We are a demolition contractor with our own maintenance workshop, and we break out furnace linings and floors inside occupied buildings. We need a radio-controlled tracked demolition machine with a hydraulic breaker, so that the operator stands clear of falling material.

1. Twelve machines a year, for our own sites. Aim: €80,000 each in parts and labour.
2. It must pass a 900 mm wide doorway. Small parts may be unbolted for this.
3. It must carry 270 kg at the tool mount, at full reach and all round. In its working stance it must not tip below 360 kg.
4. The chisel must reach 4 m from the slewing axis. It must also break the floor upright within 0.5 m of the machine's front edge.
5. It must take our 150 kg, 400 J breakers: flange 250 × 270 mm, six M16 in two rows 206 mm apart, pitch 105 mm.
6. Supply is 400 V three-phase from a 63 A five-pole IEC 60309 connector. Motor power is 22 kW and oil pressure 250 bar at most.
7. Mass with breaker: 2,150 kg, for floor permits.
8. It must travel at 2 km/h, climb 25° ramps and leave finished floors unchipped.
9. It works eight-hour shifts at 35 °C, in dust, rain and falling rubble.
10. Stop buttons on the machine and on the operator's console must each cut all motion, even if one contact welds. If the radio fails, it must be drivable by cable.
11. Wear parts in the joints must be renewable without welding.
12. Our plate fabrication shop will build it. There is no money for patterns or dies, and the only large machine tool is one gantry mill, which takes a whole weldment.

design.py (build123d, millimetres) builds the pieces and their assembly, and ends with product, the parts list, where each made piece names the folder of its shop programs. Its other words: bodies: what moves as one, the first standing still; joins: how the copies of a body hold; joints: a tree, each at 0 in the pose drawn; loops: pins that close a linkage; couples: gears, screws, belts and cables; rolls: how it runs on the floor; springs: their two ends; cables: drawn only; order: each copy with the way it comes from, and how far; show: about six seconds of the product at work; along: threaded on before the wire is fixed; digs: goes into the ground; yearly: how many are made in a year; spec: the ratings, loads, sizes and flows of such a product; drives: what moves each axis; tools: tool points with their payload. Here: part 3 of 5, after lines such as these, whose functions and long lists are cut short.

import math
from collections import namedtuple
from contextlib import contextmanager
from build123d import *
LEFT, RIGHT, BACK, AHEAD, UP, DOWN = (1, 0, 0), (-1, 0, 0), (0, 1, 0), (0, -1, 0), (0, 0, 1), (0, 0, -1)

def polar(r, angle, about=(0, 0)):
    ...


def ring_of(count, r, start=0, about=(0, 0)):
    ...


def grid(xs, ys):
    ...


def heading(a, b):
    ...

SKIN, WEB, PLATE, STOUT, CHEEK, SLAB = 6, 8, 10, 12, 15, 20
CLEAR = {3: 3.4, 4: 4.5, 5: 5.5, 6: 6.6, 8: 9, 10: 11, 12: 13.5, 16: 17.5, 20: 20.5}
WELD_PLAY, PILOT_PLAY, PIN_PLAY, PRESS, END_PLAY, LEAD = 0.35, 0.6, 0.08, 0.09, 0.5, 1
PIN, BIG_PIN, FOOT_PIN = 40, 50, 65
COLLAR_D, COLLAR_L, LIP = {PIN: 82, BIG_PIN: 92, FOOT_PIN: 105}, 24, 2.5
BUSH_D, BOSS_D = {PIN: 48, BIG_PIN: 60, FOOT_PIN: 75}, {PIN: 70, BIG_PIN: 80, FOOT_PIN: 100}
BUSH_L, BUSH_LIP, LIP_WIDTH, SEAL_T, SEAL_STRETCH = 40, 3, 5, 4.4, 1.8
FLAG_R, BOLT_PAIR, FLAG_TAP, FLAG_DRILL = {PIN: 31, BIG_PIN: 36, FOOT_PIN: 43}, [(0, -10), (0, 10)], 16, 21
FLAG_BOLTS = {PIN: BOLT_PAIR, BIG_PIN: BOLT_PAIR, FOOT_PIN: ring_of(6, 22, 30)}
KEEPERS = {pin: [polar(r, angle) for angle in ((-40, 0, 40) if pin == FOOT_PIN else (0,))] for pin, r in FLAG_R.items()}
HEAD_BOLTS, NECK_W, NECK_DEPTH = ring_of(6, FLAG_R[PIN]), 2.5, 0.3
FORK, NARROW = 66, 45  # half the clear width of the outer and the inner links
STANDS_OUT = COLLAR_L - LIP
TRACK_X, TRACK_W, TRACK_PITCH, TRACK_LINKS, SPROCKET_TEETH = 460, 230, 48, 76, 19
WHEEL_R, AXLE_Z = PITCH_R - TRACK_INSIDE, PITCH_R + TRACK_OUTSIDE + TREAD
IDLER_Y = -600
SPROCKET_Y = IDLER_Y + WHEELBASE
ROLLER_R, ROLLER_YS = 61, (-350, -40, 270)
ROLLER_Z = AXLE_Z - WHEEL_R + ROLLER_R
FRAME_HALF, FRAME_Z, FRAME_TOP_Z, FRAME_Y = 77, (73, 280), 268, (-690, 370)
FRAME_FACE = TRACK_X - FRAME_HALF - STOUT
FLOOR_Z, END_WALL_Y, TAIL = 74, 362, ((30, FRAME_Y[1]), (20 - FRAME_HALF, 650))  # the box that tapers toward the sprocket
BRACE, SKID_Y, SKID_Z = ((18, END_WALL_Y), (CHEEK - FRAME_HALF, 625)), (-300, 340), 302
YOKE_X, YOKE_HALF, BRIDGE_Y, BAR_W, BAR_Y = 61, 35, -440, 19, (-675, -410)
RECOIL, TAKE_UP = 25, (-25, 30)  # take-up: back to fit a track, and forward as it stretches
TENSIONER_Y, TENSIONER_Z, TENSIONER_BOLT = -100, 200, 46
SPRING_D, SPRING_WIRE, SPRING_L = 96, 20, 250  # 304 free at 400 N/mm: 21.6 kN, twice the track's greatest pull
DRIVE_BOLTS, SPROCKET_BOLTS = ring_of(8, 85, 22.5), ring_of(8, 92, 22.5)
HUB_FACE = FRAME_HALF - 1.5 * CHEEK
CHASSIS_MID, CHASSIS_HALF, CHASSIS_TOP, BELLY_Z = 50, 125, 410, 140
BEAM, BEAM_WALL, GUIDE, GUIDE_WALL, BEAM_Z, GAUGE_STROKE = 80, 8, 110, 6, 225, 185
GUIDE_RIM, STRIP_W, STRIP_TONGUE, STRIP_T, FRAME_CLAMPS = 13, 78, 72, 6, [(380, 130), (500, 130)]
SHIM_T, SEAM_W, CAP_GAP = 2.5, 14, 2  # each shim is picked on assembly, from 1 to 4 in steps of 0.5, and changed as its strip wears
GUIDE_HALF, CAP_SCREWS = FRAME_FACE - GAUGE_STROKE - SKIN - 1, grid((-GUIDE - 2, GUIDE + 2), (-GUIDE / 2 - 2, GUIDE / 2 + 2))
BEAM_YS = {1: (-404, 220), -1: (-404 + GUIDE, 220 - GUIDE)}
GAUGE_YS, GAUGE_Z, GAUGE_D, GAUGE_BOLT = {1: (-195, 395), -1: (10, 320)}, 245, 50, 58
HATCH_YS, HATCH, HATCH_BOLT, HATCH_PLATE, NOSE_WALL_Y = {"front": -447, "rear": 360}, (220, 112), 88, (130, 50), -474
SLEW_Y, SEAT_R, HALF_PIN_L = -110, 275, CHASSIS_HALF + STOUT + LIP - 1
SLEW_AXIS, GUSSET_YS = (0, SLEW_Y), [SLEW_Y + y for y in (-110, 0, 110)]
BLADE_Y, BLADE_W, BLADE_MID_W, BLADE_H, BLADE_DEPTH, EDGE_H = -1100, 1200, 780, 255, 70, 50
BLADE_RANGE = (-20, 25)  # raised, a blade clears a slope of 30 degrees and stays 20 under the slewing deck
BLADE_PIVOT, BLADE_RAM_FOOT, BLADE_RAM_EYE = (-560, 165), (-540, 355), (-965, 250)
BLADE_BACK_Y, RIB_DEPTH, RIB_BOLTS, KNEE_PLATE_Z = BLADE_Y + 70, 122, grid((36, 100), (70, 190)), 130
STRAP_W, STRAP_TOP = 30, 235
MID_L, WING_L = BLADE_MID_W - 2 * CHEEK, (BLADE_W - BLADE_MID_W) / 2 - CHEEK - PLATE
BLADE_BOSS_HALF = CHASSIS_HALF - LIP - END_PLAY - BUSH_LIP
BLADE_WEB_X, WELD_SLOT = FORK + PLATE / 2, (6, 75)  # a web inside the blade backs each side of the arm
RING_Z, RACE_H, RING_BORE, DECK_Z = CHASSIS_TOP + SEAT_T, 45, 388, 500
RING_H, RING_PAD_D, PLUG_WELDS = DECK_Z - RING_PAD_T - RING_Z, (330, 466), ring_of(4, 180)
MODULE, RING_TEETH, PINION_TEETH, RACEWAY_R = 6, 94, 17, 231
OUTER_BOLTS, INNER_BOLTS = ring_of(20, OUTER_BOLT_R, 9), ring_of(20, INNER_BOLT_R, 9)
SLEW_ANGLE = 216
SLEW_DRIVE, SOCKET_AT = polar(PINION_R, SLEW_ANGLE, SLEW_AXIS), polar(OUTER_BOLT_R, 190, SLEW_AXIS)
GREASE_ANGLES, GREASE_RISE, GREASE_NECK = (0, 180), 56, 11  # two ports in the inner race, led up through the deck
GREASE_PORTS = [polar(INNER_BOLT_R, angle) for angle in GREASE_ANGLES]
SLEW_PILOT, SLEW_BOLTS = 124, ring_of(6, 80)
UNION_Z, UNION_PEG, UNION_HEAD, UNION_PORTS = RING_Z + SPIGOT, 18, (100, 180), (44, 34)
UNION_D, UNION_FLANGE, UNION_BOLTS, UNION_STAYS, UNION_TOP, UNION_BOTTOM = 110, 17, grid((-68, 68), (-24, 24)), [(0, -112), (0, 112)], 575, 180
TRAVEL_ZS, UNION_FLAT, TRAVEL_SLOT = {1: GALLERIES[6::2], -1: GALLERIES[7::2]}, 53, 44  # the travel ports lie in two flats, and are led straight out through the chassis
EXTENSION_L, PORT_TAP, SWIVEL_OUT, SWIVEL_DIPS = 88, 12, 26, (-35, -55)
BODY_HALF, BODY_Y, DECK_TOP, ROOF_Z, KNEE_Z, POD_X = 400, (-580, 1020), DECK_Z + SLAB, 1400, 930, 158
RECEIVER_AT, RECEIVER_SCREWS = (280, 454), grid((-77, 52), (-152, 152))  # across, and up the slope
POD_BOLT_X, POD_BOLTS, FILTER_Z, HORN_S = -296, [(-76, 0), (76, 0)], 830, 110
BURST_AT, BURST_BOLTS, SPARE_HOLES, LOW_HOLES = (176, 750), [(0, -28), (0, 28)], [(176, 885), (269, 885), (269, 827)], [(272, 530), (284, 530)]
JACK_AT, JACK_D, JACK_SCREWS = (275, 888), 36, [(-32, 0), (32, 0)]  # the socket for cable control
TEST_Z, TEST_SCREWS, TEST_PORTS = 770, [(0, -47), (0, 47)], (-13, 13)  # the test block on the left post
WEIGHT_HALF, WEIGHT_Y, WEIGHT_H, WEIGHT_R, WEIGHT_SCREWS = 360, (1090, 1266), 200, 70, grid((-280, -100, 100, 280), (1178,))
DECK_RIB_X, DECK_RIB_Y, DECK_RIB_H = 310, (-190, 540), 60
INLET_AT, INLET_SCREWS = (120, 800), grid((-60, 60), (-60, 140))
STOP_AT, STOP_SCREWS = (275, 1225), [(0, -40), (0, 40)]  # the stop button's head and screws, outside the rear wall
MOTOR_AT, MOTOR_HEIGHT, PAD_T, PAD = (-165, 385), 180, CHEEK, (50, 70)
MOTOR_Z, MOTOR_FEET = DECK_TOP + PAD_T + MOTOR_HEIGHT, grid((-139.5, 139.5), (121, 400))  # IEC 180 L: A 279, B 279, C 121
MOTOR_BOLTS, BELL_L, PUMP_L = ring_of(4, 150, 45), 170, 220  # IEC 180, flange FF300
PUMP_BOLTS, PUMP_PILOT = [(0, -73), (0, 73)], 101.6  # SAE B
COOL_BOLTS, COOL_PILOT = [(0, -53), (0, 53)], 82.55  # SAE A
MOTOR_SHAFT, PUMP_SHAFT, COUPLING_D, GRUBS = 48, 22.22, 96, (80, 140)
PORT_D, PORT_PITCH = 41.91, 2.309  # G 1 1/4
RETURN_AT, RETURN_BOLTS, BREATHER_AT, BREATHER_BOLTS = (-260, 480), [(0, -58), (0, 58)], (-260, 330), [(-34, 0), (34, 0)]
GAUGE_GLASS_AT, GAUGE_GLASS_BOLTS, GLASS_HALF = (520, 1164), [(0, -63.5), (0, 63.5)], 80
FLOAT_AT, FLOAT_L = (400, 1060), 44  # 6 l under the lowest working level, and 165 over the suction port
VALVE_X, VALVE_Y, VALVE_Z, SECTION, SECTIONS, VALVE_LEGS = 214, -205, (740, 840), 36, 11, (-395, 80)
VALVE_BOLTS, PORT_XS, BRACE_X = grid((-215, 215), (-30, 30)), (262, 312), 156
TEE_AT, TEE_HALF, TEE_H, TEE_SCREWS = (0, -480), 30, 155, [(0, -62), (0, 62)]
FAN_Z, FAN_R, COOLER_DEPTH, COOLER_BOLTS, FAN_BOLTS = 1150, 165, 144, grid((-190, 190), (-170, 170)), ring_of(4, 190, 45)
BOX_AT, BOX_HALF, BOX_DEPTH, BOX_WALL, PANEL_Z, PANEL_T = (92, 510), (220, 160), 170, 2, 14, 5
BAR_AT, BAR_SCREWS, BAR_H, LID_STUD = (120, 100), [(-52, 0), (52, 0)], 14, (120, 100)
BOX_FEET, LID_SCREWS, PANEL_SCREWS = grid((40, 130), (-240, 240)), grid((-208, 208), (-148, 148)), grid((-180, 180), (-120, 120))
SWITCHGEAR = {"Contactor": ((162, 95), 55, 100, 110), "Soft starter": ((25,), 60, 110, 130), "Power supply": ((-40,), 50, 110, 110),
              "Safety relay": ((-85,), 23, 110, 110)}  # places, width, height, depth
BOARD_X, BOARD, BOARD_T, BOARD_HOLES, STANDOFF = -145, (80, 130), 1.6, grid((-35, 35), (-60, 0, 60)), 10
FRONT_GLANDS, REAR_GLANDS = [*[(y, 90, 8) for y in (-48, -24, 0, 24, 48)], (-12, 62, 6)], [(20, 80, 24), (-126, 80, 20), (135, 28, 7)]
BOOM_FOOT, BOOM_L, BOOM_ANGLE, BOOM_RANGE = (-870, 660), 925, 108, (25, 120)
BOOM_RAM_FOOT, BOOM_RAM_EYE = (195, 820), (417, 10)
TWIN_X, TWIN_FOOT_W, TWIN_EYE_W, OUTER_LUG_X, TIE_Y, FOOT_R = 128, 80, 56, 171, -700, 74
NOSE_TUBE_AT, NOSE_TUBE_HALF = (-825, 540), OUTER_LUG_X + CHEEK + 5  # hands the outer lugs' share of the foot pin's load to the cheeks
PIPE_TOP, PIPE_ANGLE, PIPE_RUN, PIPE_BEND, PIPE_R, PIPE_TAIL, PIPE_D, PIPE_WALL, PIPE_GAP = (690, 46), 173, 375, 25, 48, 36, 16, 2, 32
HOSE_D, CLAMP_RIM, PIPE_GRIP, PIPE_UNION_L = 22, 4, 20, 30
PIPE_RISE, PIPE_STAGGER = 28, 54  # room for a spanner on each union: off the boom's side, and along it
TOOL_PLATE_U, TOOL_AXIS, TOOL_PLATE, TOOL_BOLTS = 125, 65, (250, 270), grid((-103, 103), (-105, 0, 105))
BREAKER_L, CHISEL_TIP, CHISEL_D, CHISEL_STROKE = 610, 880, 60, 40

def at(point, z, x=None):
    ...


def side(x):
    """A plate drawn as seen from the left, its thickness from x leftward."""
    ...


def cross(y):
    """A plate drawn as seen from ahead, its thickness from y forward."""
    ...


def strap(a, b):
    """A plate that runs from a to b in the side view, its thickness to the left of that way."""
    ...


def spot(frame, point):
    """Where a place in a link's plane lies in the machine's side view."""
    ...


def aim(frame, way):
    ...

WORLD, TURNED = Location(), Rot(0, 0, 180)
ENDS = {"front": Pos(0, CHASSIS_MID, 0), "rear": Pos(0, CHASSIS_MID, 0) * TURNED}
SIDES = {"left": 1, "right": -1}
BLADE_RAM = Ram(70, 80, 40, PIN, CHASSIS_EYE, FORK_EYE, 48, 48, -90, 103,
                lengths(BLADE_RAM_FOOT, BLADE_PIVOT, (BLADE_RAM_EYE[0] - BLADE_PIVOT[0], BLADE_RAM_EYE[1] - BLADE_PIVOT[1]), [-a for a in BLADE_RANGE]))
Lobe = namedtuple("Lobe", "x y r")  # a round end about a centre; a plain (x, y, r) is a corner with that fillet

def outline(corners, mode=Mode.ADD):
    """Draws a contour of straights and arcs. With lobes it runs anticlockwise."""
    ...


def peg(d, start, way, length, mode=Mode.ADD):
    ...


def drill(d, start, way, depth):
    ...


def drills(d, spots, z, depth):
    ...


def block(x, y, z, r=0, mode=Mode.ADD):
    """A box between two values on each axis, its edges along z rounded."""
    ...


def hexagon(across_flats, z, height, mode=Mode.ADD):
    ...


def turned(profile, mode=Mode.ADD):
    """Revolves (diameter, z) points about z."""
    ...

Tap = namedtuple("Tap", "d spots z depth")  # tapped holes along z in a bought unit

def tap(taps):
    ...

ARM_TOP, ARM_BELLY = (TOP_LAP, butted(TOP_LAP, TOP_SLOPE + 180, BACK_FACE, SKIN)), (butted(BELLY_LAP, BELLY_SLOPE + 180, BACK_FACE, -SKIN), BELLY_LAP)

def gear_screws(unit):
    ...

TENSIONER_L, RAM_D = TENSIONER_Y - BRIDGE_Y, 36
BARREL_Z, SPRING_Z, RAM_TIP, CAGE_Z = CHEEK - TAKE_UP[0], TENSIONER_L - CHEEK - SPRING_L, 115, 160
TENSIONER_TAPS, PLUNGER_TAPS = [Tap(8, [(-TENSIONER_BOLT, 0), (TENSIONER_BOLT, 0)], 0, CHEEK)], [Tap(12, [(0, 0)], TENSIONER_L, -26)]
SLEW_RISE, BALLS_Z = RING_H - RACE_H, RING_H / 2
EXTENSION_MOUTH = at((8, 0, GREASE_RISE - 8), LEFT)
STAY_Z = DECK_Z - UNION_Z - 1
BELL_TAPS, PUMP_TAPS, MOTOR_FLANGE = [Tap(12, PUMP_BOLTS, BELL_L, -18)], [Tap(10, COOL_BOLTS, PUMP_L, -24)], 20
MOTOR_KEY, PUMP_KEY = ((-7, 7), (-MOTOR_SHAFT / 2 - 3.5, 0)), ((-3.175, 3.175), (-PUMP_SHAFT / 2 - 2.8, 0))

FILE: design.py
def make_motor():
    with BuildPart() as p:
        turned([(0, 5), (250, 5), (250, 0), (350, 0), (350, -MOTOR_FLANGE), (250, -MOTOR_FLANGE), (250, -75), (296, -75), (296, -450), (340, -450), (340, -550),
                (290, -580), (0, -580)])
        with Locations(*[Rot(0, 0, 15 * k) * Pos(155, 0, -265) for k in range(24)]):
            Box(26, 6, 370)
        for _, y in MOTOR_FEET[:2]:
            block((-175, 175), (20 - MOTOR_HEIGHT, -85), (-y - 25, -y + 25), mode=Mode.SUBTRACT)
            block((-165, 165), (-MOTOR_HEIGHT, 20 - MOTOR_HEIGHT), (-y - 35, -y + 35))
            block((-120, 120), (-MOTOR_HEIGHT, -80), (-y - 35, -y + 35))
        block((-80, 80), (130, 228), (-470, -340), 10)
        peg(36, (80, 200, -405), LEFT, 24)
        for x, y in MOTOR_FEET:
            drill(14.5, (x, -MOTOR_HEIGHT, -y), BACK, 20)
        drill(181, (0, 0, -400), UP, 300)
        drill(MOTOR_SHAFT + 0.1, (0, 0, -500), UP, 510)
        drills(18.5, MOTOR_BOLTS, 0, -MOTOR_FLANGE)
    return p.part


def make_motor_rotor():
    with BuildPart() as p:
        peg(MOTOR_SHAFT, (0, 0, -495), UP, 605)
        peg(180, (0, 0, -399.5), UP, 299)
        block(*MOTOR_KEY, (20, 110))
    return p.part


def make_bell_housing():
    with BuildPart() as p:
        turned([(250.1, 0), (350, 0), (350, 15), (266, 15), (190, BELL_L - 18), (190, BELL_L), (PUMP_PILOT + 0.1, BELL_L), (PUMP_PILOT + 0.1, BELL_L - 18),
                (174, BELL_L - 18), (250.1, 15)])
        drills(CLEAR[16], MOTOR_BOLTS, 0, 15)
        for z in GRUBS:
            drill(11, (0, 0, z), BACK, 150)
        tap(BELL_TAPS)
    return p.part


def make_coupling():
    with BuildPart() as p:
        turned([(MOTOR_SHAFT, 50), (COUPLING_D, 50), (COUPLING_D, 108), (COUPLING_D - 8, 108), (COUPLING_D - 8, 124), (COUPLING_D, 124), (COUPLING_D, 150),
                (PUMP_SHAFT, 150), (PUMP_SHAFT, 112), (MOTOR_SHAFT, 112)])
        block(*MOTOR_KEY, (50, 112), mode=Mode.SUBTRACT)
        block(*PUMP_KEY, (112, 150), mode=Mode.SUBTRACT)
        for z in GRUBS:
            drill(8, (0, 0, z), BACK, COUPLING_D / 2)
    return p.part

def make_main_pump():
    with BuildPart() as p:
        with BuildSketch():
            outline([Lobe(0, -73, 16), Lobe(0, 0, 62), Lobe(0, 73, 16), Lobe(0.01, 0, 62)])
        extrude(amount=15)
        peg(PUMP_PILOT, (0, 0, 0), DOWN, 9)
        block((-74, 74), (-58, 58), (15, PUMP_L - 40), 34)
        block((-70, 70), (-68, 68), (PUMP_L - 40, PUMP_L), 24)
        block((-164, -60), (-30, 30), (90, 150), 12)
        block((-60, -20), (50, 95), (60, 160), 6)
        drills(CLEAR[12], PUMP_BOLTS, 0, 15)
        drill(PUMP_SHAFT + 0.1, (0, 0, -9), UP, 60)
        drill(90, (0, 0, 40), UP, 100)
        drill(COOL_PILOT + 0.1, (0, 0, PUMP_L), DOWN, 7)
        tap(PUMP_TAPS)
    return p.part


def make_pump_shaft():
    with BuildPart() as p:
        peg(PUMP_SHAFT, (0, 0, -48), UP, 100)
        peg(89.8, (0, 0, 40.5), UP, 99)
        block(*PUMP_KEY, (-48, -16))
    return p.part


def make_cooling_pump():
    with BuildPart() as p:
        block((-46, 46), (-66, 66), (0, 12), 30)
        peg(COOL_PILOT, (0, 0, 0), DOWN, 6)
        block((-42, 42), (-40, 40), (12, 80), 18)
        drills(CLEAR[10], COOL_BOLTS, 0, 12)
    return p.part


# ---------------------------------------------------------------- bought hydraulics and electrics, each standing on its fixing face

VALVE_TAPS, LOOM_Z = [Tap(10, VALVE_BOLTS, 0, 24)], VALVE_Z[1] + 72
SECTION_YS = [SECTION * (k - (SECTIONS - 1) / 2) for k in range(SECTIONS)]


def make_valve_block():
    half, high, depth = SECTION * SECTIONS / 2, (VALVE_Z[1] - VALVE_Z[0]) / 2, 130
    with BuildPart() as p:
        block((-half - 34, half + 34), (10 - high, high - 10), (0, depth - 10), 6)
        with Locations(*[(y, 0, depth / 2) for y in SECTION_YS]):
            Box(SECTION - 2, 2 * high, depth)
        with Locations(*[at((y, high + 25, x - VALVE_X), BACK) for y in SECTION_YS for x in PORT_XS]):
            Cylinder(15, 50)
        with Locations(*[at((y, -high - 8, x - VALVE_X), BACK) for y in SECTION_YS for x in PORT_XS]):
            Cylinder(12, 16)
        block((-half, half), (high + 50, LOOM_Z - sum(VALVE_Z) / 2), (PORT_XS[0] - VALVE_X - 10, PORT_XS[1] - VALVE_X + 10), 4)
        with Locations(*[(y, 0, depth + 15) for y in SECTION_YS]):
            Cylinder(12, 30)
        tap(VALVE_TAPS)
    return p.part


def make_tee_block():
    with BuildPart() as p:
        block((-TEE_HALF, TEE_HALF), (-48, 36), (0, TEE_H), 4)
        block((-15, 15), (-74, 74), (0, 10), 8)
        drills(CLEAR[8], TEE_SCREWS, 0, 10)
    return p.part


def make_test_block():
    with BuildPart() as p:
        block((-27, 27), (-38, 38), (0, 40), 3)
        block((-27, 27), (-55, 55), (0, 7), 4)
        for x in TEST_PORTS:
            peg(16, (x, -38, 26), AHEAD, 30)
            peg(14, (x, 38, 26), BACK, 36)
        drills(CLEAR[5], TEST_SCREWS, 0, 7)
    return p.part


def make_return_filter():
    with BuildPart() as p:
        turned([(0, -320), (50, -320), (50, -200), (84, -200), (84, 0), (96, 0), (96, 56), (80, 64), (0, 64)])
        block((-16, 16), (-70, 70), (0, 12), 10)
        peg(40, (0, 0, 36), LEFT, 64)
        drills(CLEAR[8], RETURN_BOLTS, 0, 12)
    return p.part


def make_breather():
    with BuildPart() as p:
        turned([(0, -50), (40, -50), (40, 0), (84, 0), (84, 4), (40, 4), (40, 20), (54, 20), (54, 52), (46, 58), (0, 58)])
        drills(CLEAR[6], BREATHER_BOLTS, 0, 4)
    return p.part


def make_level_gauge():
    with BuildPart() as p:
        block((-18, 18), (-GLASS_HALF, GLASS_HALF), (0, 19), 12)
        drills(CLEAR[10], GAUGE_GLASS_BOLTS, 0, 19)
    return p.part


def make_float_switch():
    with BuildPart() as p:
        turned([(0, -75), (17, -75), (17, -30), (10, -30), (10, -14), (20, -14), (20, 0), (22, 0), (22, FLOAT_L - 14), (12, FLOAT_L - 10), (12, FLOAT_L), (0, FLOAT_L)])
        hexagon(27, 0, 10)
    return p.part


def make_banjo_bolt():
    with BuildPart() as p:
        add(make_bolt(10, 30))
        drills(4, [(0, 0)], -30, 22)
        drill(3, (-5, 0, -10), LEFT, 10)
    return p.part


def make_drain_plug():  # DIN 908
    with BuildPart() as p:
        turned([(0, -16), (PORT_D, -16), (PORT_D, 0), (49, 0), (49, 5), (0, 5)])
        hexagon(22, -7, 12, Mode.SUBTRACT)
    return p.part


REDUCER_L = 26


def make_reducer():
    with BuildPart() as p:
        peg(PORT_D, (0, 0, 0), DOWN, 16)
        hexagon(50, 0, 12)
        peg(22, (0, 0, 0), UP, REDUCER_L)
        drills(12, [(0, 0)], -16, REDUCER_L + 16)
    return p.part


def make_pipe_union():  # ISO 8434-1, 16 S
    """About the end of its pipe, which lies toward -z."""
    with BuildPart() as p:
        peg(24, (0, 0, 0), UP, PIPE_UNION_L)
        hexagon(30, -PIPE_GRIP, PIPE_GRIP)
        hexagon(27, 5, 9)
        drill(PIPE_D, (0, 0, 0), DOWN, PIPE_GRIP)
        drill(PIPE_D - 2 * PIPE_WALL, (0, 0, 0), UP, PIPE_UNION_L)
    return p.part


def make_hose_union():
    """With the swivel nut and the ferrule of its hose."""
    with BuildPart() as p:
        add(make_pipe_union())
        hexagon(30, PIPE_UNION_L - 15, 17)
        peg(PIPE_D, (0, 0, PIPE_UNION_L), UP, FERRULE_L)
        peg(PIPE_D + 6, (0, 0, PIPE_UNION_L + 20), UP, FERRULE_L - 20)
        drill(PIPE_D - 2 * PIPE_WALL, (0, 0, 0), UP, PIPE_UNION_L + FERRULE_L)
    return p.part


POD_TAPS = [Tap(10, POD_BOLTS, 0, 20)]


def make_pressure_filter():
    with BuildPart() as p:
        block((-90, 90), (-28, 28), (0, 24), 8)
        block((-48, 48), (-28, 28), (24, 126), 8)
        peg(80, (0, -28, 80), AHEAD, 170)
        tap(POD_TAPS)
    return p.part


def make_horn():
    with BuildPart() as p:
        block((-90, 90), (-16, 16), (0, 22), 8)
        turned([(0, 0), (96, 0), (96, 30), (70, 44), (0, 44)])
        tap(POD_TAPS)
    return p.part


ELBOW_L, ELBOW_OUT, ELBOW_REACH, UNION_L, FERRULE_L = 30, 30, 30, 40, 60
BURST_INLETS, BURST_OUTLETS, BURST_DEPTH = [(-22, -20), (-22, 20)], (-49, -21), 44


def make_breaker_elbow():
    """With the swivel nut and the ferrule of its hose."""
    with BuildPart() as p:
        peg(20, (0, 0, 0), DOWN, ELBOW_L)
        hexagon(27, 0, 10)
        block((-12, 12), (-12, 12), (10, ELBOW_OUT + 12), 5)
        peg(23, (0, 0, ELBOW_OUT), LEFT, ELBOW_REACH)
        with BuildSketch(Plane(origin=(ELBOW_REACH - 10, 0, ELBOW_OUT), x_dir=BACK, z_dir=LEFT)):
            RegularPolygon(15, 6, major_radius=False)
        extrude(amount=20)
        peg(18, (ELBOW_REACH, 0, ELBOW_OUT), LEFT, FERRULE_L)
        peg(HOSE_D + 6, (ELBOW_REACH + 20, 0, ELBOW_OUT), LEFT, FERRULE_L - 20)
    return p.part


def make_bulkhead_union():
    with BuildPart() as p:
        turned([(0, -ELBOW_L), (20, -ELBOW_L), (20, UNION_L), (0, UNION_L)])
        hexagon(27, 0, 10)
        hexagon(24, UNION_L - 18, 16)
    return p.part


def make_burst_valve():
    with BuildPart() as p:
        block((-62, 14), (-42, 42), (0, BURST_DEPTH), 5)
        for x, y in BURST_INLETS:
            peg(21, (x, y, BURST_DEPTH), UP, 16)
            peg(19, (x - 25, y, BURST_DEPTH), UP, 9)
        for x in BURST_OUTLETS:
            peg(26, (x, -42, BURST_DEPTH / 2), AHEAD, 16)
            peg(PIPE_D + 5, (x, -42, BURST_DEPTH / 2), AHEAD, FERRULE_L)
        drills(CLEAR[8], BURST_BOLTS, 0, BURST_DEPTH)
    return p.part


CLAMP_GRIP = 16


def clamp_seats(d, rise=None):
    """Where the two lines lie in a twin clamp: across it, and over its foot."""
    return [(way * (d + PIPE_GAP - PIPE_D) / 2, rise or d / 2 + CLAMP_RIM) for way in (-1, 1)]


def twin_clamp(d, rise=None):
    seats = clamp_seats(d, rise)
    half, height = seats[1][0] + d / 2 + 6, seats[1][1] + d / 2 + CLAMP_RIM
    with BuildPart() as p:
        block((-15, 15), (-half, half), (0, height), 3)
        for y, z in seats:
            drill(d, (-15, y, z), LEFT, 30)
        drills(CLEAR[8], [(0, 0)], 0, height)
        drills(14, [(0, 0)], CLAMP_GRIP, height)
    return p.part


def make_pipe_clamp():
    return twin_clamp(PIPE_D)


def make_boom_clamp():
    return twin_clamp(PIPE_D, PIPE_RISE)


def make_hose_clamp():
    return twin_clamp(HOSE_D)


COOLER_TAPS = [Tap(8, COOLER_BOLTS, 0, 18), Tap(6, FAN_BOLTS, COOLER_DEPTH, -16)]


def make_oil_cooler():
    with BuildPart() as p:
        block((-215, 215), (-190, 190), (0, COOLER_DEPTH), 8)
        drill(2 * FAN_R + 10, (0, 0, COOLER_DEPTH), DOWN, 60)
        with Locations(*[(0, 18 * k, 42) for k in range(-6, 7)]):
            Box(320, 8, 84, mode=Mode.SUBTRACT)
        tap(COOLER_TAPS)
    return p.part


def make_fan_guard():
    with BuildPart() as p:
        turned([(2 * FAN_R + 6, 0), (2 * FAN_R + 22, 0), (2 * FAN_R + 22, 12), (2 * FAN_R + 14, 30), (2 * FAN_R + 6, 30)])
        with BuildSketch(Plane.XY.offset(26)):
            for r in range(FAN_R - 5, 55, -13):
                Circle(r + 1.5)
                Circle(r - 1.5, mode=Mode.SUBTRACT)
            with PolarLocations(FAN_R / 2 + 22, 12):
                Rectangle(FAN_R - 34, 4)
        extrude(amount=3)
        peg(100, (0, 0, -6), UP, 56)
        with Locations(*[Rot(0, 0, 45 + 90 * k) * Pos(FAN_R + 21, 0, 2) for k in range(4)]):
            Box(28, 20, 4)
        drills(CLEAR[6], FAN_BOLTS, 0, 4)
        drill(12.1, (0, 0, -6), UP, 30)
        drill(40.2, (0, 0, 9.5), UP, 21)
    return p.part


def make_fan_wheel():
    with BuildPart() as p:
        turned([(0, -46), (96, -46), (96, -10), (12, -10), (12, 10), (40, 10), (40, 30), (0, 30)])
        with Locations(*[Rot(0, 0, 360 * k / 7) * Pos(FAN_R / 2 + 16, 0, -28) * Rot(24, 0, 0) for k in range(7)]):
            Box(FAN_R - 40, 64, 3)
    return p.part


RECEIVER_TAPS, RECEIVER_DEPTH, UPPER_GLANDS = [Tap(6, [(-x, y) for x, y in RECEIVER_SCREWS], 0, 14)], 84, (30, -10)


def make_receiver():
    with BuildPart() as p:
        block((-108, 108), (-180, 180), (0, 56), 14)
        block((-104, 104), (-176, 176), (56, RECEIVER_DEPTH), 14)
        for x in (-60, 0, 60):
            peg(26, (x, -180, 36), AHEAD, 22)
        for x in UPPER_GLANDS:
            peg(20, (x, 180, 36), BACK, 22)
        tap(RECEIVER_TAPS)
    return p.part


INLET_DEPTH, INLET_REACH, INLET_GLAND, INLET_MOUTH = 120, 90, 30, at((50, 0, 66), LEFT)


def make_inlet():  # IEC 60309
    """A sealed box with the terminals, the fuses and the isolator. The connector lies along the wall, and the cable leaves by a gland through it."""
    with BuildPart() as mouth:
        turned([(0, 0), (84, 0), (84, INLET_REACH - 15), (92, INLET_REACH - 15), (92, INLET_REACH), (70, INLET_REACH), (70, 15), (0, 15)])
        for x, y in ring_of(5, 18):
            peg(8, (x, y, 0), UP, 65)
    with BuildPart() as p:
        block((-72, 72), (-72, 152), (0, 8), 8)
        block((-50, 50), (-60, 140), (8, INLET_DEPTH), 8)
        add(INLET_MOUTH * mouth.part)
        peg(64, (0, 95, INLET_DEPTH), UP, 12)
        block((-7, 7), (65, 125), (INLET_DEPTH, INLET_DEPTH + 34), 5)
        peg(38, (0, 0, 0), DOWN, INLET_GLAND)
        drills(CLEAR[6], INLET_SCREWS, 0, 8)
    return p.part


def make_eye_bolt():  # DIN 580; it lifts the counterweight, and takes the supply cable's sock
    with BuildPart() as p:
        turned([(0, -20.5), (12, -20.5), (12, 0), (30, 0), (30, 6), (16, 12), (0, 12)])
        with Locations(at((0, 0, 28), LEFT)):
            Torus(21, 6)
    return p.part


LUG_T, LUG_L = 2, 30


def make_cable_lug():  # DIN 46234
    with BuildPart() as p:
        peg(16, (0, 0, 0), UP, LUG_T)
        block((0, LUG_L), (-4, 4), (0, LUG_T))
        peg(9, (16, 0, 5), LEFT, LUG_L - 16)
        drills(8.4, [(0, 0)], 0, LUG_T)
    return p.part


def make_earth_bar():
    with BuildPart() as p:
        block((-44, 44), (-6, 6), (0, BAR_H))
        block((-60, 60), (-6, 6), (0, 7))
        drills(CLEAR[5], BAR_SCREWS, 0, 7)
    return p.part


def make_stop_button():
    with BuildPart() as p:
        block((-30, 30), (-50, 50), (0, 8), 8)
        turned([(0, -40), (22, -40), (22, 0), (30, 0), (30, 28), (44, 28), (44, 38), (30, 44), (0, 44)])
        drills(CLEAR[6], STOP_SCREWS, 0, 8)
    return p.part


JACK_L = 34


def make_control_socket():
    with BuildPart() as p:
        block((-42, 42), (-22, 22), (0, 8), 12)
        turned([(0, -JACK_L), (20, -JACK_L), (20, -20), (JACK_D, -16), (JACK_D, 0), (40, 0), (40, 22), (36, 24), (0, 24)])
        drills(CLEAR[6], JACK_SCREWS, 0, 8)
    return p.part


BOX_TAPS = [Tap(6, PANEL_SCREWS, PANEL_Z, -11), Tap(6, LID_SCREWS, BOX_DEPTH, -16)]
GLAND_L = 22


def make_control_box():
    w, h = BOX_HALF
    glands = [((way * (w - BOX_WALL), y, z), (way, 0, 0), d) for way, row in ((-1, FRONT_GLANDS), (1, REAR_GLANDS)) for y, z, d in row]
    with BuildPart() as p:
        block((-w, w), (-h, h), (0, BOX_DEPTH), 4)
        block((BOX_WALL - w, w - BOX_WALL), (BOX_WALL - h, h - BOX_WALL), (BOX_WALL, BOX_DEPTH), 2, Mode.SUBTRACT)
        with Locations(*[(x, y, BOX_DEPTH - 10) for x, y in LID_SCREWS]):
            Box(21, 21, 20)
        for x, y in PANEL_SCREWS:
            peg(16, (x, y, 0), UP, PANEL_Z)
        for z, x in BOX_FEET:
            block((x - 21, x + 21), (-h, 4 - h), (z - 15, z + 15))
            drill(CLEAR[8], (x, -h, z), BACK, 4)
        for start, way, d in glands:
            peg(d + 12, start, way, GLAND_L)
            drill(d + 0.5, start, way, GLAND_L)
        tap(BOX_TAPS)
    return p.part


def make_box_lid():
    w, h = BOX_HALF
    with BuildPart() as p:
        block((-w, w), (-h, h), (0, 4), 4)
        peg(10, (*LID_STUD, 0), DOWN, 8)
        drills(CLEAR[6], LID_SCREWS, 0, 4)
    return p.part


def switchgear(unit):
    _, width, height, depth = SWITCHGEAR[unit]
    with BuildPart() as p:
        block((-width / 2, width / 2), (-height / 2, height / 2), (0, depth - 20), 3)
        block((3 - width / 2, width / 2 - 3), (20 - height / 2, height / 2 - 20), (depth - 20, depth), 3)
        block((-10, 10), (-height / 2 - 18, height / 2 + 18), (0, 7), 4)
        drills(CLEAR[5], [(0, y) for _, y in gear_screws(unit)[:2]], 0, 7)
    return p.part


def make_contactor():
    return switchgear("Contactor")


def make_soft_starter():
    return switchgear("Soft starter")


def make_power_supply():
    return switchgear("Power supply")


def make_safety_relay():
    return switchgear("Safety relay")


STANDOFF_TAPS = [Tap(3, [(0, 0)], STANDOFF, -7)]


def make_standoff():
    with BuildPart() as p:
        hexagon(5.5, 0, STANDOFF)
        peg(3, (0, 0, 0), DOWN, 6)
        tap(STANDOFF_TAPS)
    return p.part


# ---------------------------------------------------------------- bought breaker, along z from its flange

BREAKER_TAPS, BREAKER_PORTS = [Tap(16, TOOL_BOLTS, 0, 28)], (-22, 22)
CHISEL_HEAD = BREAKER_L - 200


def make_breaker():
    with BuildPart() as p:
        block((-TOOL_PLATE[0] / 2, TOOL_PLATE[0] / 2), (-TOOL_PLATE[1] / 2, TOOL_PLATE[1] / 2), (0, 28), 20)
        for z, size in ((28, (170, 240)), (170, (170, 190)), (BREAKER_L - 130, (170, 190)), (BREAKER_L - 50, (140, 150))):
            with BuildSketch(Plane.XY.offset(z)):
                RectangleRounded(*size, 26)
        loft(ruled=True)
        for z in (190, BREAKER_L - 170):
            block((-93, 93), (-103, 103), (z, z + 30), 30)
        peg(112, (0, 0, BREAKER_L - 50), UP, 50)
        for y in BREAKER_PORTS:
            peg(34, (80, y, 130), LEFT, 25)
        drill(CHISEL_D + 0.2, (0, 0, BREAKER_L), DOWN, 200)
        block((-40.2, 40.2), (-31.2, 31.2), (CHISEL_HEAD - CHISEL_STROKE, CHISEL_HEAD + 30), 10, Mode.SUBTRACT)
        tap(BREAKER_TAPS)
    return p.part


def make_chisel():
    with BuildPart() as p:
        turned([(0, CHISEL_HEAD), (CHISEL_D, CHISEL_HEAD), (CHISEL_D, CHISEL_TIP - 110), (6, CHISEL_TIP), (0, CHISEL_TIP)])
        block((-40, 40), (-31, 31), (CHISEL_HEAD, CHISEL_HEAD + 30), 10)
    return p.part


# ---------------------------------------------------------------- seals and screws

def seal(seat):
    """Drawn free: it is stretched over a bush's lip, and squeezed by a fifth between the two faces."""
    bore = seat + 2 * LIP_WIDTH
    with BuildPart() as p:
        turned([(bore - SEAL_STRETCH, 0), (bore + 10, 0), (bore + 8, SEAL_T), (bore - SEAL_STRETCH, SEAL_T)])
    return p.part


def make_dust_seal():
    return seal(BUSH_D[PIN])


def make_big_dust_seal():
    return seal(BUSH_D[BIG_PIN])


def make_foot_dust_seal():
    return seal(BUSH_D[FOOT_PIN])


def make_grease_nipple():
    with BuildPart() as p:
        turned([(0, -6), (10, -6), (10, 0), (5, 0), (5, 7), (6.5, 9), (5, 12), (0, 12)])
        hexagon(11, 0, 4.5)
    return p.part


HEX = {6: (10, 4), 8: (13, 5.3), 10: (16, 6.4), 12: (18, 7.5), 16: (24, 10)}  # ISO 4017: across flats, head
CAP = {3: (5.5, 2.5), 5: (8.5, 4), 6: (10, 5), 8: (13, 6), 10: (16, 8), 12: (18, 10)}  # ISO 4762: head, key
BUTTON = {4: (7.6, 2.2, 2.5), 6: (10.5, 3.3, 4)}  # ISO 7380: head, height, key


def shank(d, length):
    return [(0, -length), (d - 0.6, -length), (d, 0.3 - length)]


def make_bolt(d, length):
    with BuildPart() as p:
        turned([*shank(d, length), (d, 0), (0, 0)])
        hexagon(HEX[d][0], 0, HEX[d][1])
    return p.part


def make_screw(d, length):
    head, key = CAP[d]
    with BuildPart() as p:
        turned([*shank(d, length), (d, 0), (head, 0), (head, 0.9 * d), (head - 0.2 * d, d), (0, d)])
        hexagon(key, 0.45 * d, d, Mode.SUBTRACT)
    return p.part


def make_button_screw(d, length):
    head, height, key = BUTTON[d]
    with BuildPart() as p:
        turned([*shank(d, length), (d, 0), (head, 0), (head, 0.15 * height), (0.8 * head, 0.65 * height), (0.5 * head, height), (0, height)])
        hexagon(key, 0.35 * height, height, Mode.SUBTRACT)
    return p.part


def make_sunk_screw(d, length):
    with BuildPart() as p:
        turned([*shank(d, length), (d, -0.62 * d), (2.24 * d, 0), (0, 0)])
        hexagon({6: 4, 8: 5, 12: 8}[d], -0.375 * d, d, Mode.SUBTRACT)
    return p.part


def make_grub_screw(d, length):
    with BuildPart() as p:
        turned([*shank(d, length), (d, 0), (0, 0)])
        hexagon(d / 2, -d / 2, d, Mode.SUBTRACT)
    return p.part


def make_nut(d, across_flats, height, insert=0):
    with BuildPart() as p:
        hexagon(across_flats, 0, height)
        if insert:
            peg(0.9 * across_flats, (0, 0, height), UP, insert)
        drills(d, [(0, 0)], 0, height + insert)
    return p.part


# ---------------------------------------------------------------- the assembly, step by step

# Screws are of class 10.9 and set with thread locker. Each weldment is bored and painted before its bushes go in.
PLACES, BODIES, JOINS, JOINTS, LOOPS, COUPLES, DRIVES, SPRINGS = {}, {"chassis": []}, [], [], [], [], [], []
ORDER = [[]]


def step(names, way, travel, **more):
    ORDER[-1].append({"put": names, **({"from": way, "travel": travel} if way and ORDER[-1] else {}), **more})


def lay(body, piece, place, **joins):
    """Gives one more copy of a piece its place, its body and its joins, such as weld=[...]."""
    PLACES.setdefault(piece, []).append(place)
    name = f"{piece}-{len(PLACES[piece])}"
    BODIES.setdefault(body, []).append(name)
    JOINS.extend([name, other, kind] for kind, others in joins.items() for other in others)
    return name


def put(body, piece, place, way=None, travel=400, **joins):
    name = lay(body, piece, place, **joins)
    step([name], way, travel)
    return name


def put_unit(parts, way, travel=400):
    names = [lay(*part) for part in parts]
    step(names, way, travel)
    return names


def screw_in(body, piece, face, spots=((0, 0),), travel=None, then=None):
    """Screws whose heads bear on a face. then: the moves by which they reach a cramped place."""
    names, out = [lay(body, piece, face * Pos(*s)) for s in spots], travel or int(piece.rpartition("x")[2]) + 2
    step(names, None, 0, path=[aim(face, (0, 0, out)), *then]) if then else step(names, aim(face, UP), out)


@contextmanager
def aside(name, way=None, travel=600, then=None):
    """What is put inside this block is built aside and then goes in as one. then: the move by which it reaches a cramped place."""
    ORDER.append([])
    yield
    steps = ORDER.pop()
    ORDER[-1].append({"group": name, "steps": steps})
    step(["@" + name], None, 0, path=[Vector(way) * travel, then]) if then else step(["@" + name], way, travel)


def joint(name, kind, on, moves, point, axis, travel=None, **more):
    JOINTS.append({"name": name, "type": kind, "on": on, "moves": moves, "at": point, "axis": axis, **({"range": travel} if travel else {}), **more})


def drive(name, by, rated, peak, speed, brake=True):
    DRIVES.append({"joint": name, "by": by, "rated": rated, "peak": peak, "speed": speed, "brake": brake})


def swing(limits, angle):
    return [limit - angle for limit in limits]


FLIP = Rot(180, 0, 0)
FLAGS = {"Collar": (PIN, "Flag"), "Big collar": (BIG_PIN, "Big flag"), "Foot collar": (FOOT_PIN, "Foot flag")}
BUSHES = {"Boss": ("Bush", "Dust seal"), "Big boss": ("Big bush", "Big dust seal"), "Foot boss": ("Foot bush", "Foot dust seal")}
# flag: the way that the pin's flag points in the link's plane; inward: the collar's lip lies on the plate's outer face
Eye = namedtuple("Eye", "frame point collar flag inward", defaults=[False])


def on_axis(frame, point, x, sx, angle=0):
    """On a pivot's axis at x, looking out toward the side sx."""
    return at((x, *spot(frame, point)), (sx, 0, 0), aim(frame, (0, *polar(1, angle))))


def cheek(body, plate, frame, sx, half, thickness, eyes, way=None, weld=(), travel=400):
    """A side plate on the side sx, its collars welded in first."""
    hand = round(aim(frame, LEFT)[0]) * sx
    place = frame * side(half if hand > 0 else -half - thickness)
    with aside(f"{plate} {len(PLACES.get(plate, [])) + 1}", way or (sx, 0, 0), travel):
        name = put(body, plate, place, weld=weld)
        for eye in eyes:
            x, out = (half + thickness + LIP, -sx) if eye.inward else (half - LIP, sx)
            put(body, eye.collar, on_axis(eye.frame, eye.point, sx * x, out, eye.flag), (-out, 0, 0), 60, weld=[name])
    return name


def box_link(body, frame, plate, half, thickness, eyes, covers, bosses=(), shut=False):
    """A welded box: one side, the cover plates standing on it, the other side, and the bosses through both. shut: the later covers butt on the first."""
    right_plate, left_plate = (plate, plate) if isinstance(plate, str) else plate
    right = cheek(body, right_plate, frame, -1, half, thickness, eyes)
    walls = []
    for piece, place in covers:
        walls.append(put(body, piece, frame * place, LEFT, 200, weld=[right, *walls[:1]] if shut else [right]))
    left = cheek(body, left_plate, frame, 1, half, thickness, eyes, weld=walls)
    seats = [put(body, piece, on_axis(frame, point, -reach, 1), LEFT, 2 * reach + 40, weld=[right, left]) for piece, point, reach in bosses]
    for seat, (piece, point, reach) in zip(seats, bosses):
        for sx in (1, -1):
            bushed(body, seat, on_axis(frame, point, sx * reach, -sx), *BUSHES[piece])
    return right, left


def bushed(body, seat, place, bush_piece, seal_piece):
    name = put(body, bush_piece, place, aim(place, DOWN), 60, press=[seat])
    put(body, seal_piece, place * FLIP, aim(place, DOWN), 20, press=[name])


def pin_up(body, piece, eye, half, then=None):
    """A pin with its flag goes in from the left, and is bolted to that side's collar."""
    (size, flag_piece), length = FLAGS[eye.collar], 2 * (half + STANDS_OUT)
    head = on_axis(eye.frame, eye.point, length / 2, 1, eye.flag)
    with aside(f"{piece} {len(PLACES.get(piece, [])) + 1}", LEFT, length + (30 if then else 400), then):
        put(body, piece, head * Pos(0, 0, -length))
        put(body, flag_piece, head, LEFT, 30)
        screw_in(body, "Bolt M8x20", head * Pos(0, 0, WEB), FLAG_BOLTS[size])
        screw_in(body, "Grease nipple", head * Pos(0, 0, -length) * FLIP, travel=20)
    screw_in(body, "Bolt M8x25", head * Pos(0, 0, WEB), KEEPERS[size])


def headed_pin(body, piece, eye, half):
    """A pin goes in from the left, and its head is bolted to that side's collar."""
    length = 2 * (half + STANDS_OUT)
    head = on_axis(eye.frame, eye.point, length / 2, 1, eye.flag)
    with aside(f"{piece} 1", LEFT, length + 400):
        put(body, piece, head * Pos(0, 0, -length))
        screw_in(body, "Grease nipple", head * Pos(0, 0, -length) * FLIP, travel=20)
    screw_in(body, "Bolt M8x25", head * Pos(0, 0, WEB), HEAD_BOLTS)


def half_pins(eye):
    """Two half pins, which come out past the tracks."""
    for sx in (1, -1):
        head = on_axis(eye.frame, eye.point, sx * (HALF_PIN_L + 1), sx, eye.flag)
        with aside(f"Half pin {len(PLACES.get('Half pin', [])) + 1}", (sx, 0, 0)):
            put("chassis", "Half pin", head * Pos(0, 0, -HALF_PIN_L))
            put("chassis", "Flush flag", head, (sx, 0, 0), 30)
            screw_in("chassis", "Sunk screw M8x20", head * Pos(0, 0, WEB), FLAG_BOLTS[PIN])
        screw_in("chassis", "Sunk screw M8x20", head * Pos(FLAG_R[PIN], 0, WEB))


def clamps_on(body, piece, places):
    for place in places:
        put(body, piece, place, aim(place, UP), 100)
        screw_in(body, "Screw M8x25", place * Pos(0, 0, CLAMP_GRIP), travel=45)
    return places


RAMS = {}


def cylinder(name, kind, ram, on, foot, moves, eye, way, x=0, across=LEFT):
    """A cylinder from a foot on one body to an eye on another; it closes a loop."""
    a, b = Vector(x, *foot), Vector(x, *eye)
    length, along = (b - a).length, tuple((b - a).normalized())
    RAMS[name] = at(a, along, across)
    joint(name + " foot", "hinge", on, name + " barrel", a, LEFT)
    joint(name + " stroke", "slide", name + " barrel", name + " rod", a, along, swing(sorted(ram.span), length))
    LOOPS.append({"between": [name + " rod", moves], "at": b, "axis": LEFT})
    return put_unit([(name + " barrel", kind + " barrel", RAMS[name]), (name + " rod", kind + " rod", at(b, along, across))], way, 700)


# Chassis
BLADE_EYES = {end: (Eye(frame, BLADE_PIVOT, "Collar", 110), Eye(frame, BLADE_RAM_FOOT, "Collar", 20, inward=True), Eye(frame, BLADE_RAM_EYE, "Collar", 20))
              for end, frame in ENDS.items()}
TUBE_PAIRS = list(zip(*BEAM_YS.values()))
with aside("chassis weldment"):
    right_side, left_side = box_link("chassis", WORLD, "Chassis side", CHASSIS_HALF, STOUT, [eye for eyes in BLADE_EYES.values() for eye in eyes[:2]],
                                     [("Chassis top", Pos(0, 0, CHASSIS_TOP - PLATE)), ("Belly", Pos(0, CHASSIS_MID, BELLY_Z)),
                                      *[("Nose wall", frame * cross(NOSE_WALL_Y)) for frame in ENDS.values()]])
    for pair, way in zip(TUBE_PAIRS, (AHEAD, BACK)):
        saddle = put("chassis", "Guide saddle", side(-CHEEK / 2) * Pos(sum(pair) / 2, BELLY_Z + SKIN), way, 700, weld=["Belly-1"])
        tubes = [put("chassis", "Guide tube", side(-GUIDE_HALF) * Pos(y, BEAM_Z), LEFT, weld=[right_side, left_side, saddle]) for y in pair]
        for x, sx in ((GUIDE_HALF - CHEEK, 1), (-GUIDE_HALF, -1)):
            put("chassis", "Guide frame", side(x) * Pos(sum(pair) / 2, BEAM_Z), (sx, 0, 0), weld=tubes)
    seat = put("chassis", "Ring seat", Pos(*SLEW_AXIS, CHASSIS_TOP), UP, weld=[right_side, left_side])
    for sx, y in grid((1, -1), GUSSET_YS):
        put("chassis", "Gusset", at((sx * (CHASSIS_HALF + STOUT), y + sx * STOUT / 2, CHASSIS_TOP), (0, -sx, 0), (sx, 0, 0)), (sx, 0, 0),
            weld=[seat, left_side if sx > 0 else right_side])
for pair in TUBE_PAIRS:
    for sx in (-1, 1):
        for y, turn in grid(pair, (0, 90, 180, 270)) * (sx > 0):
            wall = side(-GUIDE_HALF) * Pos(y, BEAM_Z) * Rot(0, 0, turn) * Pos(0, GUIDE / 2 - GUIDE_WALL) * Rot(90, 0, 0)
            put("chassis", "Slide shim", wall, LEFT)
            put("chassis", "Wear strip", wall * Pos(0, 0, SHIM_T), LEFT)
        cap = on_axis(WORLD, (sum(pair) / 2, BEAM_Z), sx * GUIDE_HALF, sx)
        put("chassis", "Guide cap", cap, (sx, 0, 0), 60)
        screw_in("chassis", "Sunk screw M6x16", cap * Pos(0, 0, SKIN), CAP_SCREWS)

# Rotary union, and its travel ports
SWIVEL, TRAVEL_ELBOWS = Pos(*SLEW_AXIS, UNION_Z), {1: [], -1: []}
put_unit([("chassis", "Union body", SWIVEL), ("upper", "Union spindle", SWIVEL)], UP)
screw_in("chassis", "Bolt M10x35", SWIVEL * Pos(0, 0, UNION_FLANGE), UNION_BOLTS)
for sx, zs in TRAVEL_ZS.items():
    ports = [on_axis(WORLD, (SLEW_Y, z), sx * UNION_FLAT, sx, dip) for z, dip in zip(zs, SWIVEL_DIPS)]
    for port in ports:
        screw_in("chassis", "Port extension", port, travel=140)
    for port in ports:
        TRAVEL_ELBOWS[sx].append(port * Pos(0, 0, EXTENSION_L))
        screw_in("chassis", "Swivel elbow", TRAVEL_ELBOWS[sx][-1], travel=30)


def level(x, thickness, way):
    """A plate that lies across a blade at half its height, and runs from x toward the side way."""
    return at((x, 0, KNEE_PLATE_Z - way * thickness / 2), (0, 0, way), (way, 0, 0))

# Blades
for end, frame in ENDS.items():
    body, out, (pivot, ram_foot, ram_eye_) = end + " blade", aim(frame, AHEAD), BLADE_EYES[end]
    face = frame * Pos(0, BLADE_Y)
    ram = cylinder(body, "Blade", BLADE_RAM, "chassis", spot(frame, BLADE_RAM_FOOT), body, spot(frame, BLADE_RAM_EYE), out, across=aim(frame, LEFT))
    half_pins(ram_foot)
    with aside(body, out):
        covers = [("Blade arm top", strap(*ARM_TOP)), ("Blade arm belly", strap(*ARM_BELLY))]
        box_arms = [*box_link(body, frame, "Blade arm", FORK, PLATE, [ram_eye_], covers), *[f"{piece}-{len(PLACES[piece])}" for piece, _ in covers]]
        with aside(end + " blade middle", out):
            skin = put(body, "Blade skin", face * side(0))
            webs = [put(body, "Blade web", face * side(sx * BLADE_WEB_X - WEB / 2) * Pos(0, 4 + SKIN), aim(frame, BACK), weld=[skin]) for sx in (1, -1)]
            back = put(body, "Blade back", frame * cross(BLADE_BACK_Y) * Pos(0, 4 + SKIN), aim(frame, BACK), weld=[skin, *webs, *box_arms])
            put(body, "Blade edge", face * cross(SKIN), out, weld=[skin])
            for x, sx in ((MID_L / 2, 1), (-BLADE_MID_W / 2, -1)):
                end_rib = put(body, "Blade rib", face * side(x), aim(frame, (sx, 0, 0)), weld=[skin, back])
                put(body, "Lifting eye", face * level(sx * MID_L / 2, CHEEK, -sx), aim(frame, BACK), weld=[back, end_rib])
        tube = put(body, "Blade boss", on_axis(frame, BLADE_PIVOT, -BLADE_BOSS_HALF, 1), LEFT, weld=box_arms)
        for sx in (1, -1):
            bushed(body, tube, on_axis(frame, BLADE_PIVOT, sx * BLADE_BOSS_HALF, -sx), "Bush", "Dust seal")
    pin_up("chassis", "Chassis pin", pivot, CHASSIS_HALF)
    pin_up(body, "Fork pin", ram_eye_, FORK, then=(0, 0, 300))
    joint(body, "hinge", "chassis", body, (0, *spot(frame, BLADE_PIVOT)), aim(frame, RIGHT), list(BLADE_RANGE))
    drive(body, ram, 10000, 16000, 15)
    for sx in (1, -1):
        outward, root = aim(frame, (sx, 0, 0)), sx * (BLADE_MID_W / 2 + CHEEK)
        middle = root + sx * WING_L / 2
        with aside(f"{end} wing {sx}", outward):
            skin = put(body, "Wing skin", face * side(middle))
            put(body, "Wing edge", face * cross(SKIN) * Pos(middle, 0), out, weld=[skin])
            for way in (1, -1):
                put(body, "Wing strap", face * cross(SKIN) * Pos(middle + way * (WING_L - STRAP_W) / 2, EDGE_H), out, weld=[skin])
            end_rib = put(body, "Wing rib", face * side(root - (sx + 1) * CHEEK / 2), aim(frame, (-sx, 0, 0)), weld=[skin])
            put(body, "Wing gusset", face * level(root, PLATE, sx), aim(frame, BACK), weld=[skin, end_rib])
            put(body, "Wing end", face * side(middle + sx * (WING_L + PLATE) / 2 - PLATE / 2), outward, weld=[skin])
        screw_in(body, "Bolt M12x30", face * at((root, 0, 0), (sx, 0, 0), BACK), [(y, sx * z) for y, z in RIB_BOLTS], then=[aim(frame, (0, 100, 0))])
    hatch = Pos(0, HATCH_YS[end], CHASSIS_TOP)
    with aside(end + " nose cover", UP):
        put("chassis", "Cover plate", hatch * Pos(0, 0, SKIN), UP, weld=[put("chassis", "Nose cover", hatch)])
    screw_in("chassis", "Bolt M10x16", hatch * Pos(0, 0, SKIN), [(-HATCH_BOLT, 0), (HATCH_BOLT, 0)])


def wheel_set(body, hub, piece, centre, half, way, screws):
    """A wheel's axle slides into two seats from the side way, and is screwed between the plates that carry them."""
    name, place = f"{piece.lower()} {len(PLACES.get(piece, [])) + 1}", at(centre, LEFT, Vector(way).cross(Vector(RIGHT)))
    _, rim = put_unit([(body, piece + " axle", place), (name, piece, place)], way, 250)
    for sx, (screw, thickness) in zip(hub, screws):
        screw_in(body, screw, Pos(sx * (half + thickness), 0, 0) * at(centre, (sx, 0, 0)))
    joint(name, "hinge", body, name, centre, LEFT)
    return name, rim


# Gauge cylinders and track units
WHEELS, ON_FRAME = [], {}
for hand, sx in SIDES.items():
    body, slider, yoke = (f"{hand} {name}" for name in ("track frame", "tensioner", "yoke"))
    out, inward, mid = (sx, 0, 0), (-sx, 0, 0), Pos(sx * TRACK_X, 0, 0)
    plate_at = lambda x, thickness: mid * side(x if x > 0 else x - thickness)
    lying = lambda z: mid * at((0, 0, z + WEB * (sx < 0)), (0, 0, sx), out)

    def line_plate(plate, way):
        for z in (AXLE_Z + YOKE_HALF + END_PLAY, AXLE_Z - YOKE_HALF - END_PLAY - STOUT):
            put(body, "Guide bar", mid * Pos(way * (FRAME_HALF - BAR_W / 2), BAR_Y[0], z), (-way, 0, 0), weld=[plate])
        for y in ROLLER_YS:
            put(body, "Axle seat", plate_at(way * (FRAME_HALF - WEB), WEB) * Pos(y, ROLLER_Z), (-way, 0, 0), weld=[plate])

    for y in GAUGE_YS[sx]:
        flange = at((sx * (CHASSIS_HALF + STOUT), y, GAUGE_Z), out, (0, sx, 0))
        ram = put_unit([("chassis", "Gauge barrel", flange), (body, "Gauge rod", flange)], out, 260)
        screw_in("chassis", "Bolt M10x30", flange * Pos(0, 0, CHEEK), [(0, -GAUGE_BOLT), (0, GAUGE_BOLT)])
    with aside(hand + " track unit", out):
        inner = put(body, "Frame inner", plate_at(-sx * FRAME_HALF, STOUT))
        for y in BEAM_YS[sx]:  # tacked to the plate while they lie shimmed in their own tubes, and welded last
            put(body, "Beam", at((sx * FRAME_FACE, y, BEAM_Z), inward, BACK), inward, weld=[inner])
        line_plate(inner, -sx)
        doubler = put(body, "Drive plate", plate_at(-sx * (FRAME_HALF - CHEEK), CHEEK), out, weld=[inner])
        top, floor = (put(body, piece, lying(z), out, weld=[inner]) for piece, z in (("Frame top", FRAME_TOP_Z), ("Frame floor", FLOOR_Z)))
        put(body, "Skid bar", mid * side(-CHEEK / 2), UP, weld=[top])
        walls = [put(body, "Frame wall", mid * cross(TENSIONER_Y + CHEEK), out, weld=[inner, top]),
                 put(body, "Frame end", mid * cross(END_WALL_Y) * Pos(0, FLOOR_Z + WEB), out, weld=[inner, top, floor])]
        start, finish = ((sx * x, y) for x, y in BRACE)
        put(body, "Frame brace", mid * Pos(*start, FLOOR_Z + WEB) * Rot(0, 0, heading(start, finish)) * cross(WEB * (sx < 0)), out, weld=[top, floor, doubler])
        with aside(hand + " outer plate", out):
            outer = put(body, "Frame outer", plate_at(sx * FRAME_HALF, WEB), weld=[top, *walls])
            line_plate(outer, sx)
            put(body, "Frame doubler", plate_at(sx * (FRAME_HALF + WEB), SKIN), out, weld=[outer])
        seat = mid * cross(TENSIONER_Y) * Pos(0, TENSIONER_Z)
        with aside(hand + " idler unit", AHEAD, 900):
            bridge = put(yoke, "Yoke bridge", mid * cross(BRIDGE_Y) * Pos(0, AXLE_Z))
            for way in (1, -1):
                with aside(f"{hand} yoke arm {way}", AHEAD):
                    arm = put(yoke, "Yoke arm", mid * at((way * YOKE_X, IDLER_Y, AXLE_Z), (way, 0, 0), BACK), weld=[bridge])
                    put(yoke, "Axle seat", plate_at(way * (YOKE_X - WEB), WEB) * Pos(IDLER_Y, AXLE_Z) * Rot(0, 0, -90), (-way, 0, 0), weld=[arm])
            *grease_ram, _, spring = put_unit([(body, "Tensioner ram", seat), (slider, "Tensioner", seat), (yoke, "Tensioner plunger", seat),
                                               (slider, "Recoil spring", seat * Pos(0, 0, SPRING_Z))], BACK)
            screw_in(yoke, "Bolt M12x35", seat * Pos(0, 0, TENSIONER_L + CHEEK))
            idler, rim = wheel_set(yoke, (1, -1), "Idler", (sx * TRACK_X, IDLER_Y, AXLE_Z), YOKE_X, AHEAD, [("Sunk screw M12x35", CHEEK)] * 2)
        screw_in(body, "Bolt M8x30", seat * Pos(0, 0, -CHEEK) * FLIP, TENSIONER_TAPS[0].spots)
        for y in ROLLER_YS:
            wheel_set(body, (sx, -sx), "Roller", (sx * TRACK_X, y, ROLLER_Z), FRAME_HALF, DOWN, [("Bolt M12x30", WEB), ("Bolt M12x35", STOUT)])
        ON_FRAME[sx] = clamps_on(body, "Pipe clamp", [on_axis(WORLD, point, sx * FRAME_FACE, -sx) for point in FRAME_CLAMPS])
        axis = at((sx * (TRACK_X - FRAME_HALF + CHEEK), SPROCKET_Y, AXLE_Z), out, (0, sx, 0))
        motor = put_unit([(body, "Travel motor", axis), (hand + " sprocket", "Travel hub", axis)], out)
        screw_in(body, "Bolt M10x45", axis * Pos(0, 0, -STOUT - CHEEK) * FLIP, DRIVE_BOLTS)
        sprocket = put(hand + " sprocket", "Sprocket", axis * Pos(0, 0, HUB_FACE), out)
        screw_in(hand + " sprocket", "Screw M10x30", axis * Pos(0, 0, HUB_FACE + CHEEK), SPROCKET_BOLTS)
    for y in GAUGE_YS[sx]:
        aside_by = 150 if abs(y - ROLLER_YS[2]) < ROLLER_R else -32 if abs(y - ROLLER_YS[1]) < ROLLER_R else 32
        screw_in(body, "Lock nut M16", at((sx * (FRAME_FACE + STOUT), y, GAUGE_Z), out, BACK), travel=22,
                 then=[(sx * 300, 0, 0)] if y > END_WALL_Y else [(0, -aside_by, 0), (-sx * 20, 0, 0), (0, 0, -300)])
    track = lay(body, "Rubber track", mid * side(0) * Pos(IDLER_Y, AXLE_Z))
    step([track], None, 0, in_place="wound")  # an endless track that is levered on with the tensioner drained
    joint(hand + " gauge", "slide", "chassis", body, (sx * GUIDE_HALF, BEAM_YS[sx][0], BEAM_Z), out, [-GAUGE_STROKE, 0])
    joint(hand + " take-up", "slide", body, slider, seat.position, AHEAD, list(TAKE_UP), holds_by=grease_ram)
    joint(hand + " recoil", "slide", slider, yoke, seat.position, BACK, [0, RECOIL])
    joint(hand + " travel", "hinge", body, hand + " sprocket", axis.position, LEFT)
    COUPLES.append({"follows": idler, "drive": hand + " travel", "between": [sprocket, rim], "belt": track})
    SPRINGS.append({"copy": spring, "from": [slider, (seat * Pos(0, 0, SPRING_Z)).position], "to": [yoke, (seat * Pos(0, 0, SPRING_Z + SPRING_L)).position]})
    WHEELS.append([hand + " travel", sprocket])
    drive(hand + " gauge", ram, 32000, 62000, 60, brake=False)  # both cylinders together, pulling and pushing; one is named
    drive(hand + " travel", motor, 1400, 1550, 275)

# Slew ring, deck and counterweight
RING, DECK = Pos(*SLEW_AXIS, RING_Z), Pos(0, 0, DECK_TOP)
screw_in("upper", "Screw M10x16", SWIVEL * Pos(0, 0, STAY_Z), UNION_STAYS)  # their heads stand loose in the deck, which turns the spindle without straining it
outer_race, _ = put_unit([("chassis", "Outer race", RING), ("upper", "Inner race", RING)], UP)
screw_in("chassis", "Bolt M12x70", RING * Pos(0, 0, RACE_H), OUTER_BOLTS)
FOOT_EYE, BOOM_RAM_FOOT_EYE = Eye(WORLD, BOOM_FOOT, "Foot collar", -20), Eye(WORLD, BOOM_RAM_FOOT, "Collar", 180)
with aside("deck weldment", UP):
    deck = put("upper", "Deck", Pos(0, 0, DECK_Z))
    put("upper", "Ring pad", Pos(*SLEW_AXIS, DECK_Z) * FLIP, DOWN, weld=[deck])
    for sx in (1, -1):
        put("upper", "Deck rib", side(sx * DECK_RIB_X - CHEEK / 2), DOWN, weld=[deck])
    tie = put("upper", "Turret tie", cross(TIE_Y + CHEEK) * Pos(0, DECK_TOP), UP, weld=[deck])
    plates = [cheek("upper", piece, WORLD, sx, FORK, CHEEK, [FOOT_EYE, BOOM_RAM_FOOT_EYE], weld=[deck, tie]) for piece, sx in (("Long cheek", 1), ("Turret cheek", -1))]
    plates += [cheek("upper", "Outer lug", WORLD, sx, OUTER_LUG_X, CHEEK, [FOOT_EYE], weld=[deck]) for sx in (1, -1)]
    put("upper", "Nose tube", side(-NOSE_TUBE_HALF) * Pos(*NOSE_TUBE_AT), DOWN, weld=plates)
    under_pinion = Pos(*SLEW_DRIVE, RING_Z) * Rot(0, 0, SLEW_ANGLE - 180)
    guard = put("upper", "Pinion guard", under_pinion * Pos(0, 0, (DECK_Z - RING_Z) / 2), DOWN, weld=[deck])
    put("upper", "Guard floor", under_pinion, DOWN, weld=[guard])
for sx in (1, -1):
    screw_in("upper", "Screw M12x50", DECK * Pos(*SLEW_AXIS), [(x, y) for x, y in INNER_BOLTS if x * sx > 0], then=[(10 * sx, 0, 0), (0, 0, 600)])
for port, angle in zip(GREASE_PORTS, GREASE_ANGLES):  # their nipples look out to the sides, behind the pod covers
    place = RING * Pos(*port, RING_H) * Rot(0, 0, angle)
    screw_in("upper", "Grease extension", place, travel=60)
    screw_in("upper", "Grease nipple", place * EXTENSION_MOUTH, travel=20)
put("upper", "Counterweight", DECK, UP)
screw_in("upper", "Sunk screw M12x45", Pos(0, 0, DECK_Z) * Rot(0, 180, 0), WEIGHT_SCREWS)
slew_motor = put_unit([("upper", "Slew motor", DECK * Pos(*SLEW_DRIVE)), ("slew pinion", "Slew pinion", DECK * Pos(*SLEW_DRIVE))], UP)
screw_in("upper", "Screw M12x30", DECK * Pos(*SLEW_DRIVE, 15), SLEW_BOLTS)
put("upper", "Tee block", DECK * Pos(*TEE_AT), UP)
screw_in("upper", "Bolt M8x25", DECK * Pos(*TEE_AT, 10), TEE_SCREWS)
joint("slew", "hinge", "chassis", "upper", (*SLEW_AXIS, RING_Z + BALLS_Z), UP)
joint("slew pinion", "hinge", "upper", "slew pinion", (*SLEW_DRIVE, DECK_Z), UP)
COUPLES.append({"follows": "slew pinion", "drive": "slew", "ratio": RING_TEETH / PINION_TEETH, "between": [slew_motor[1], outer_race]})
drive("slew", slew_motor, 2850, 3550, 25)

# Power pack
PACK = cross(MOTOR_AT[1]) * Pos(MOTOR_AT[0], MOTOR_Z)
PUMP = PACK * Pos(0, 0, BELL_L)
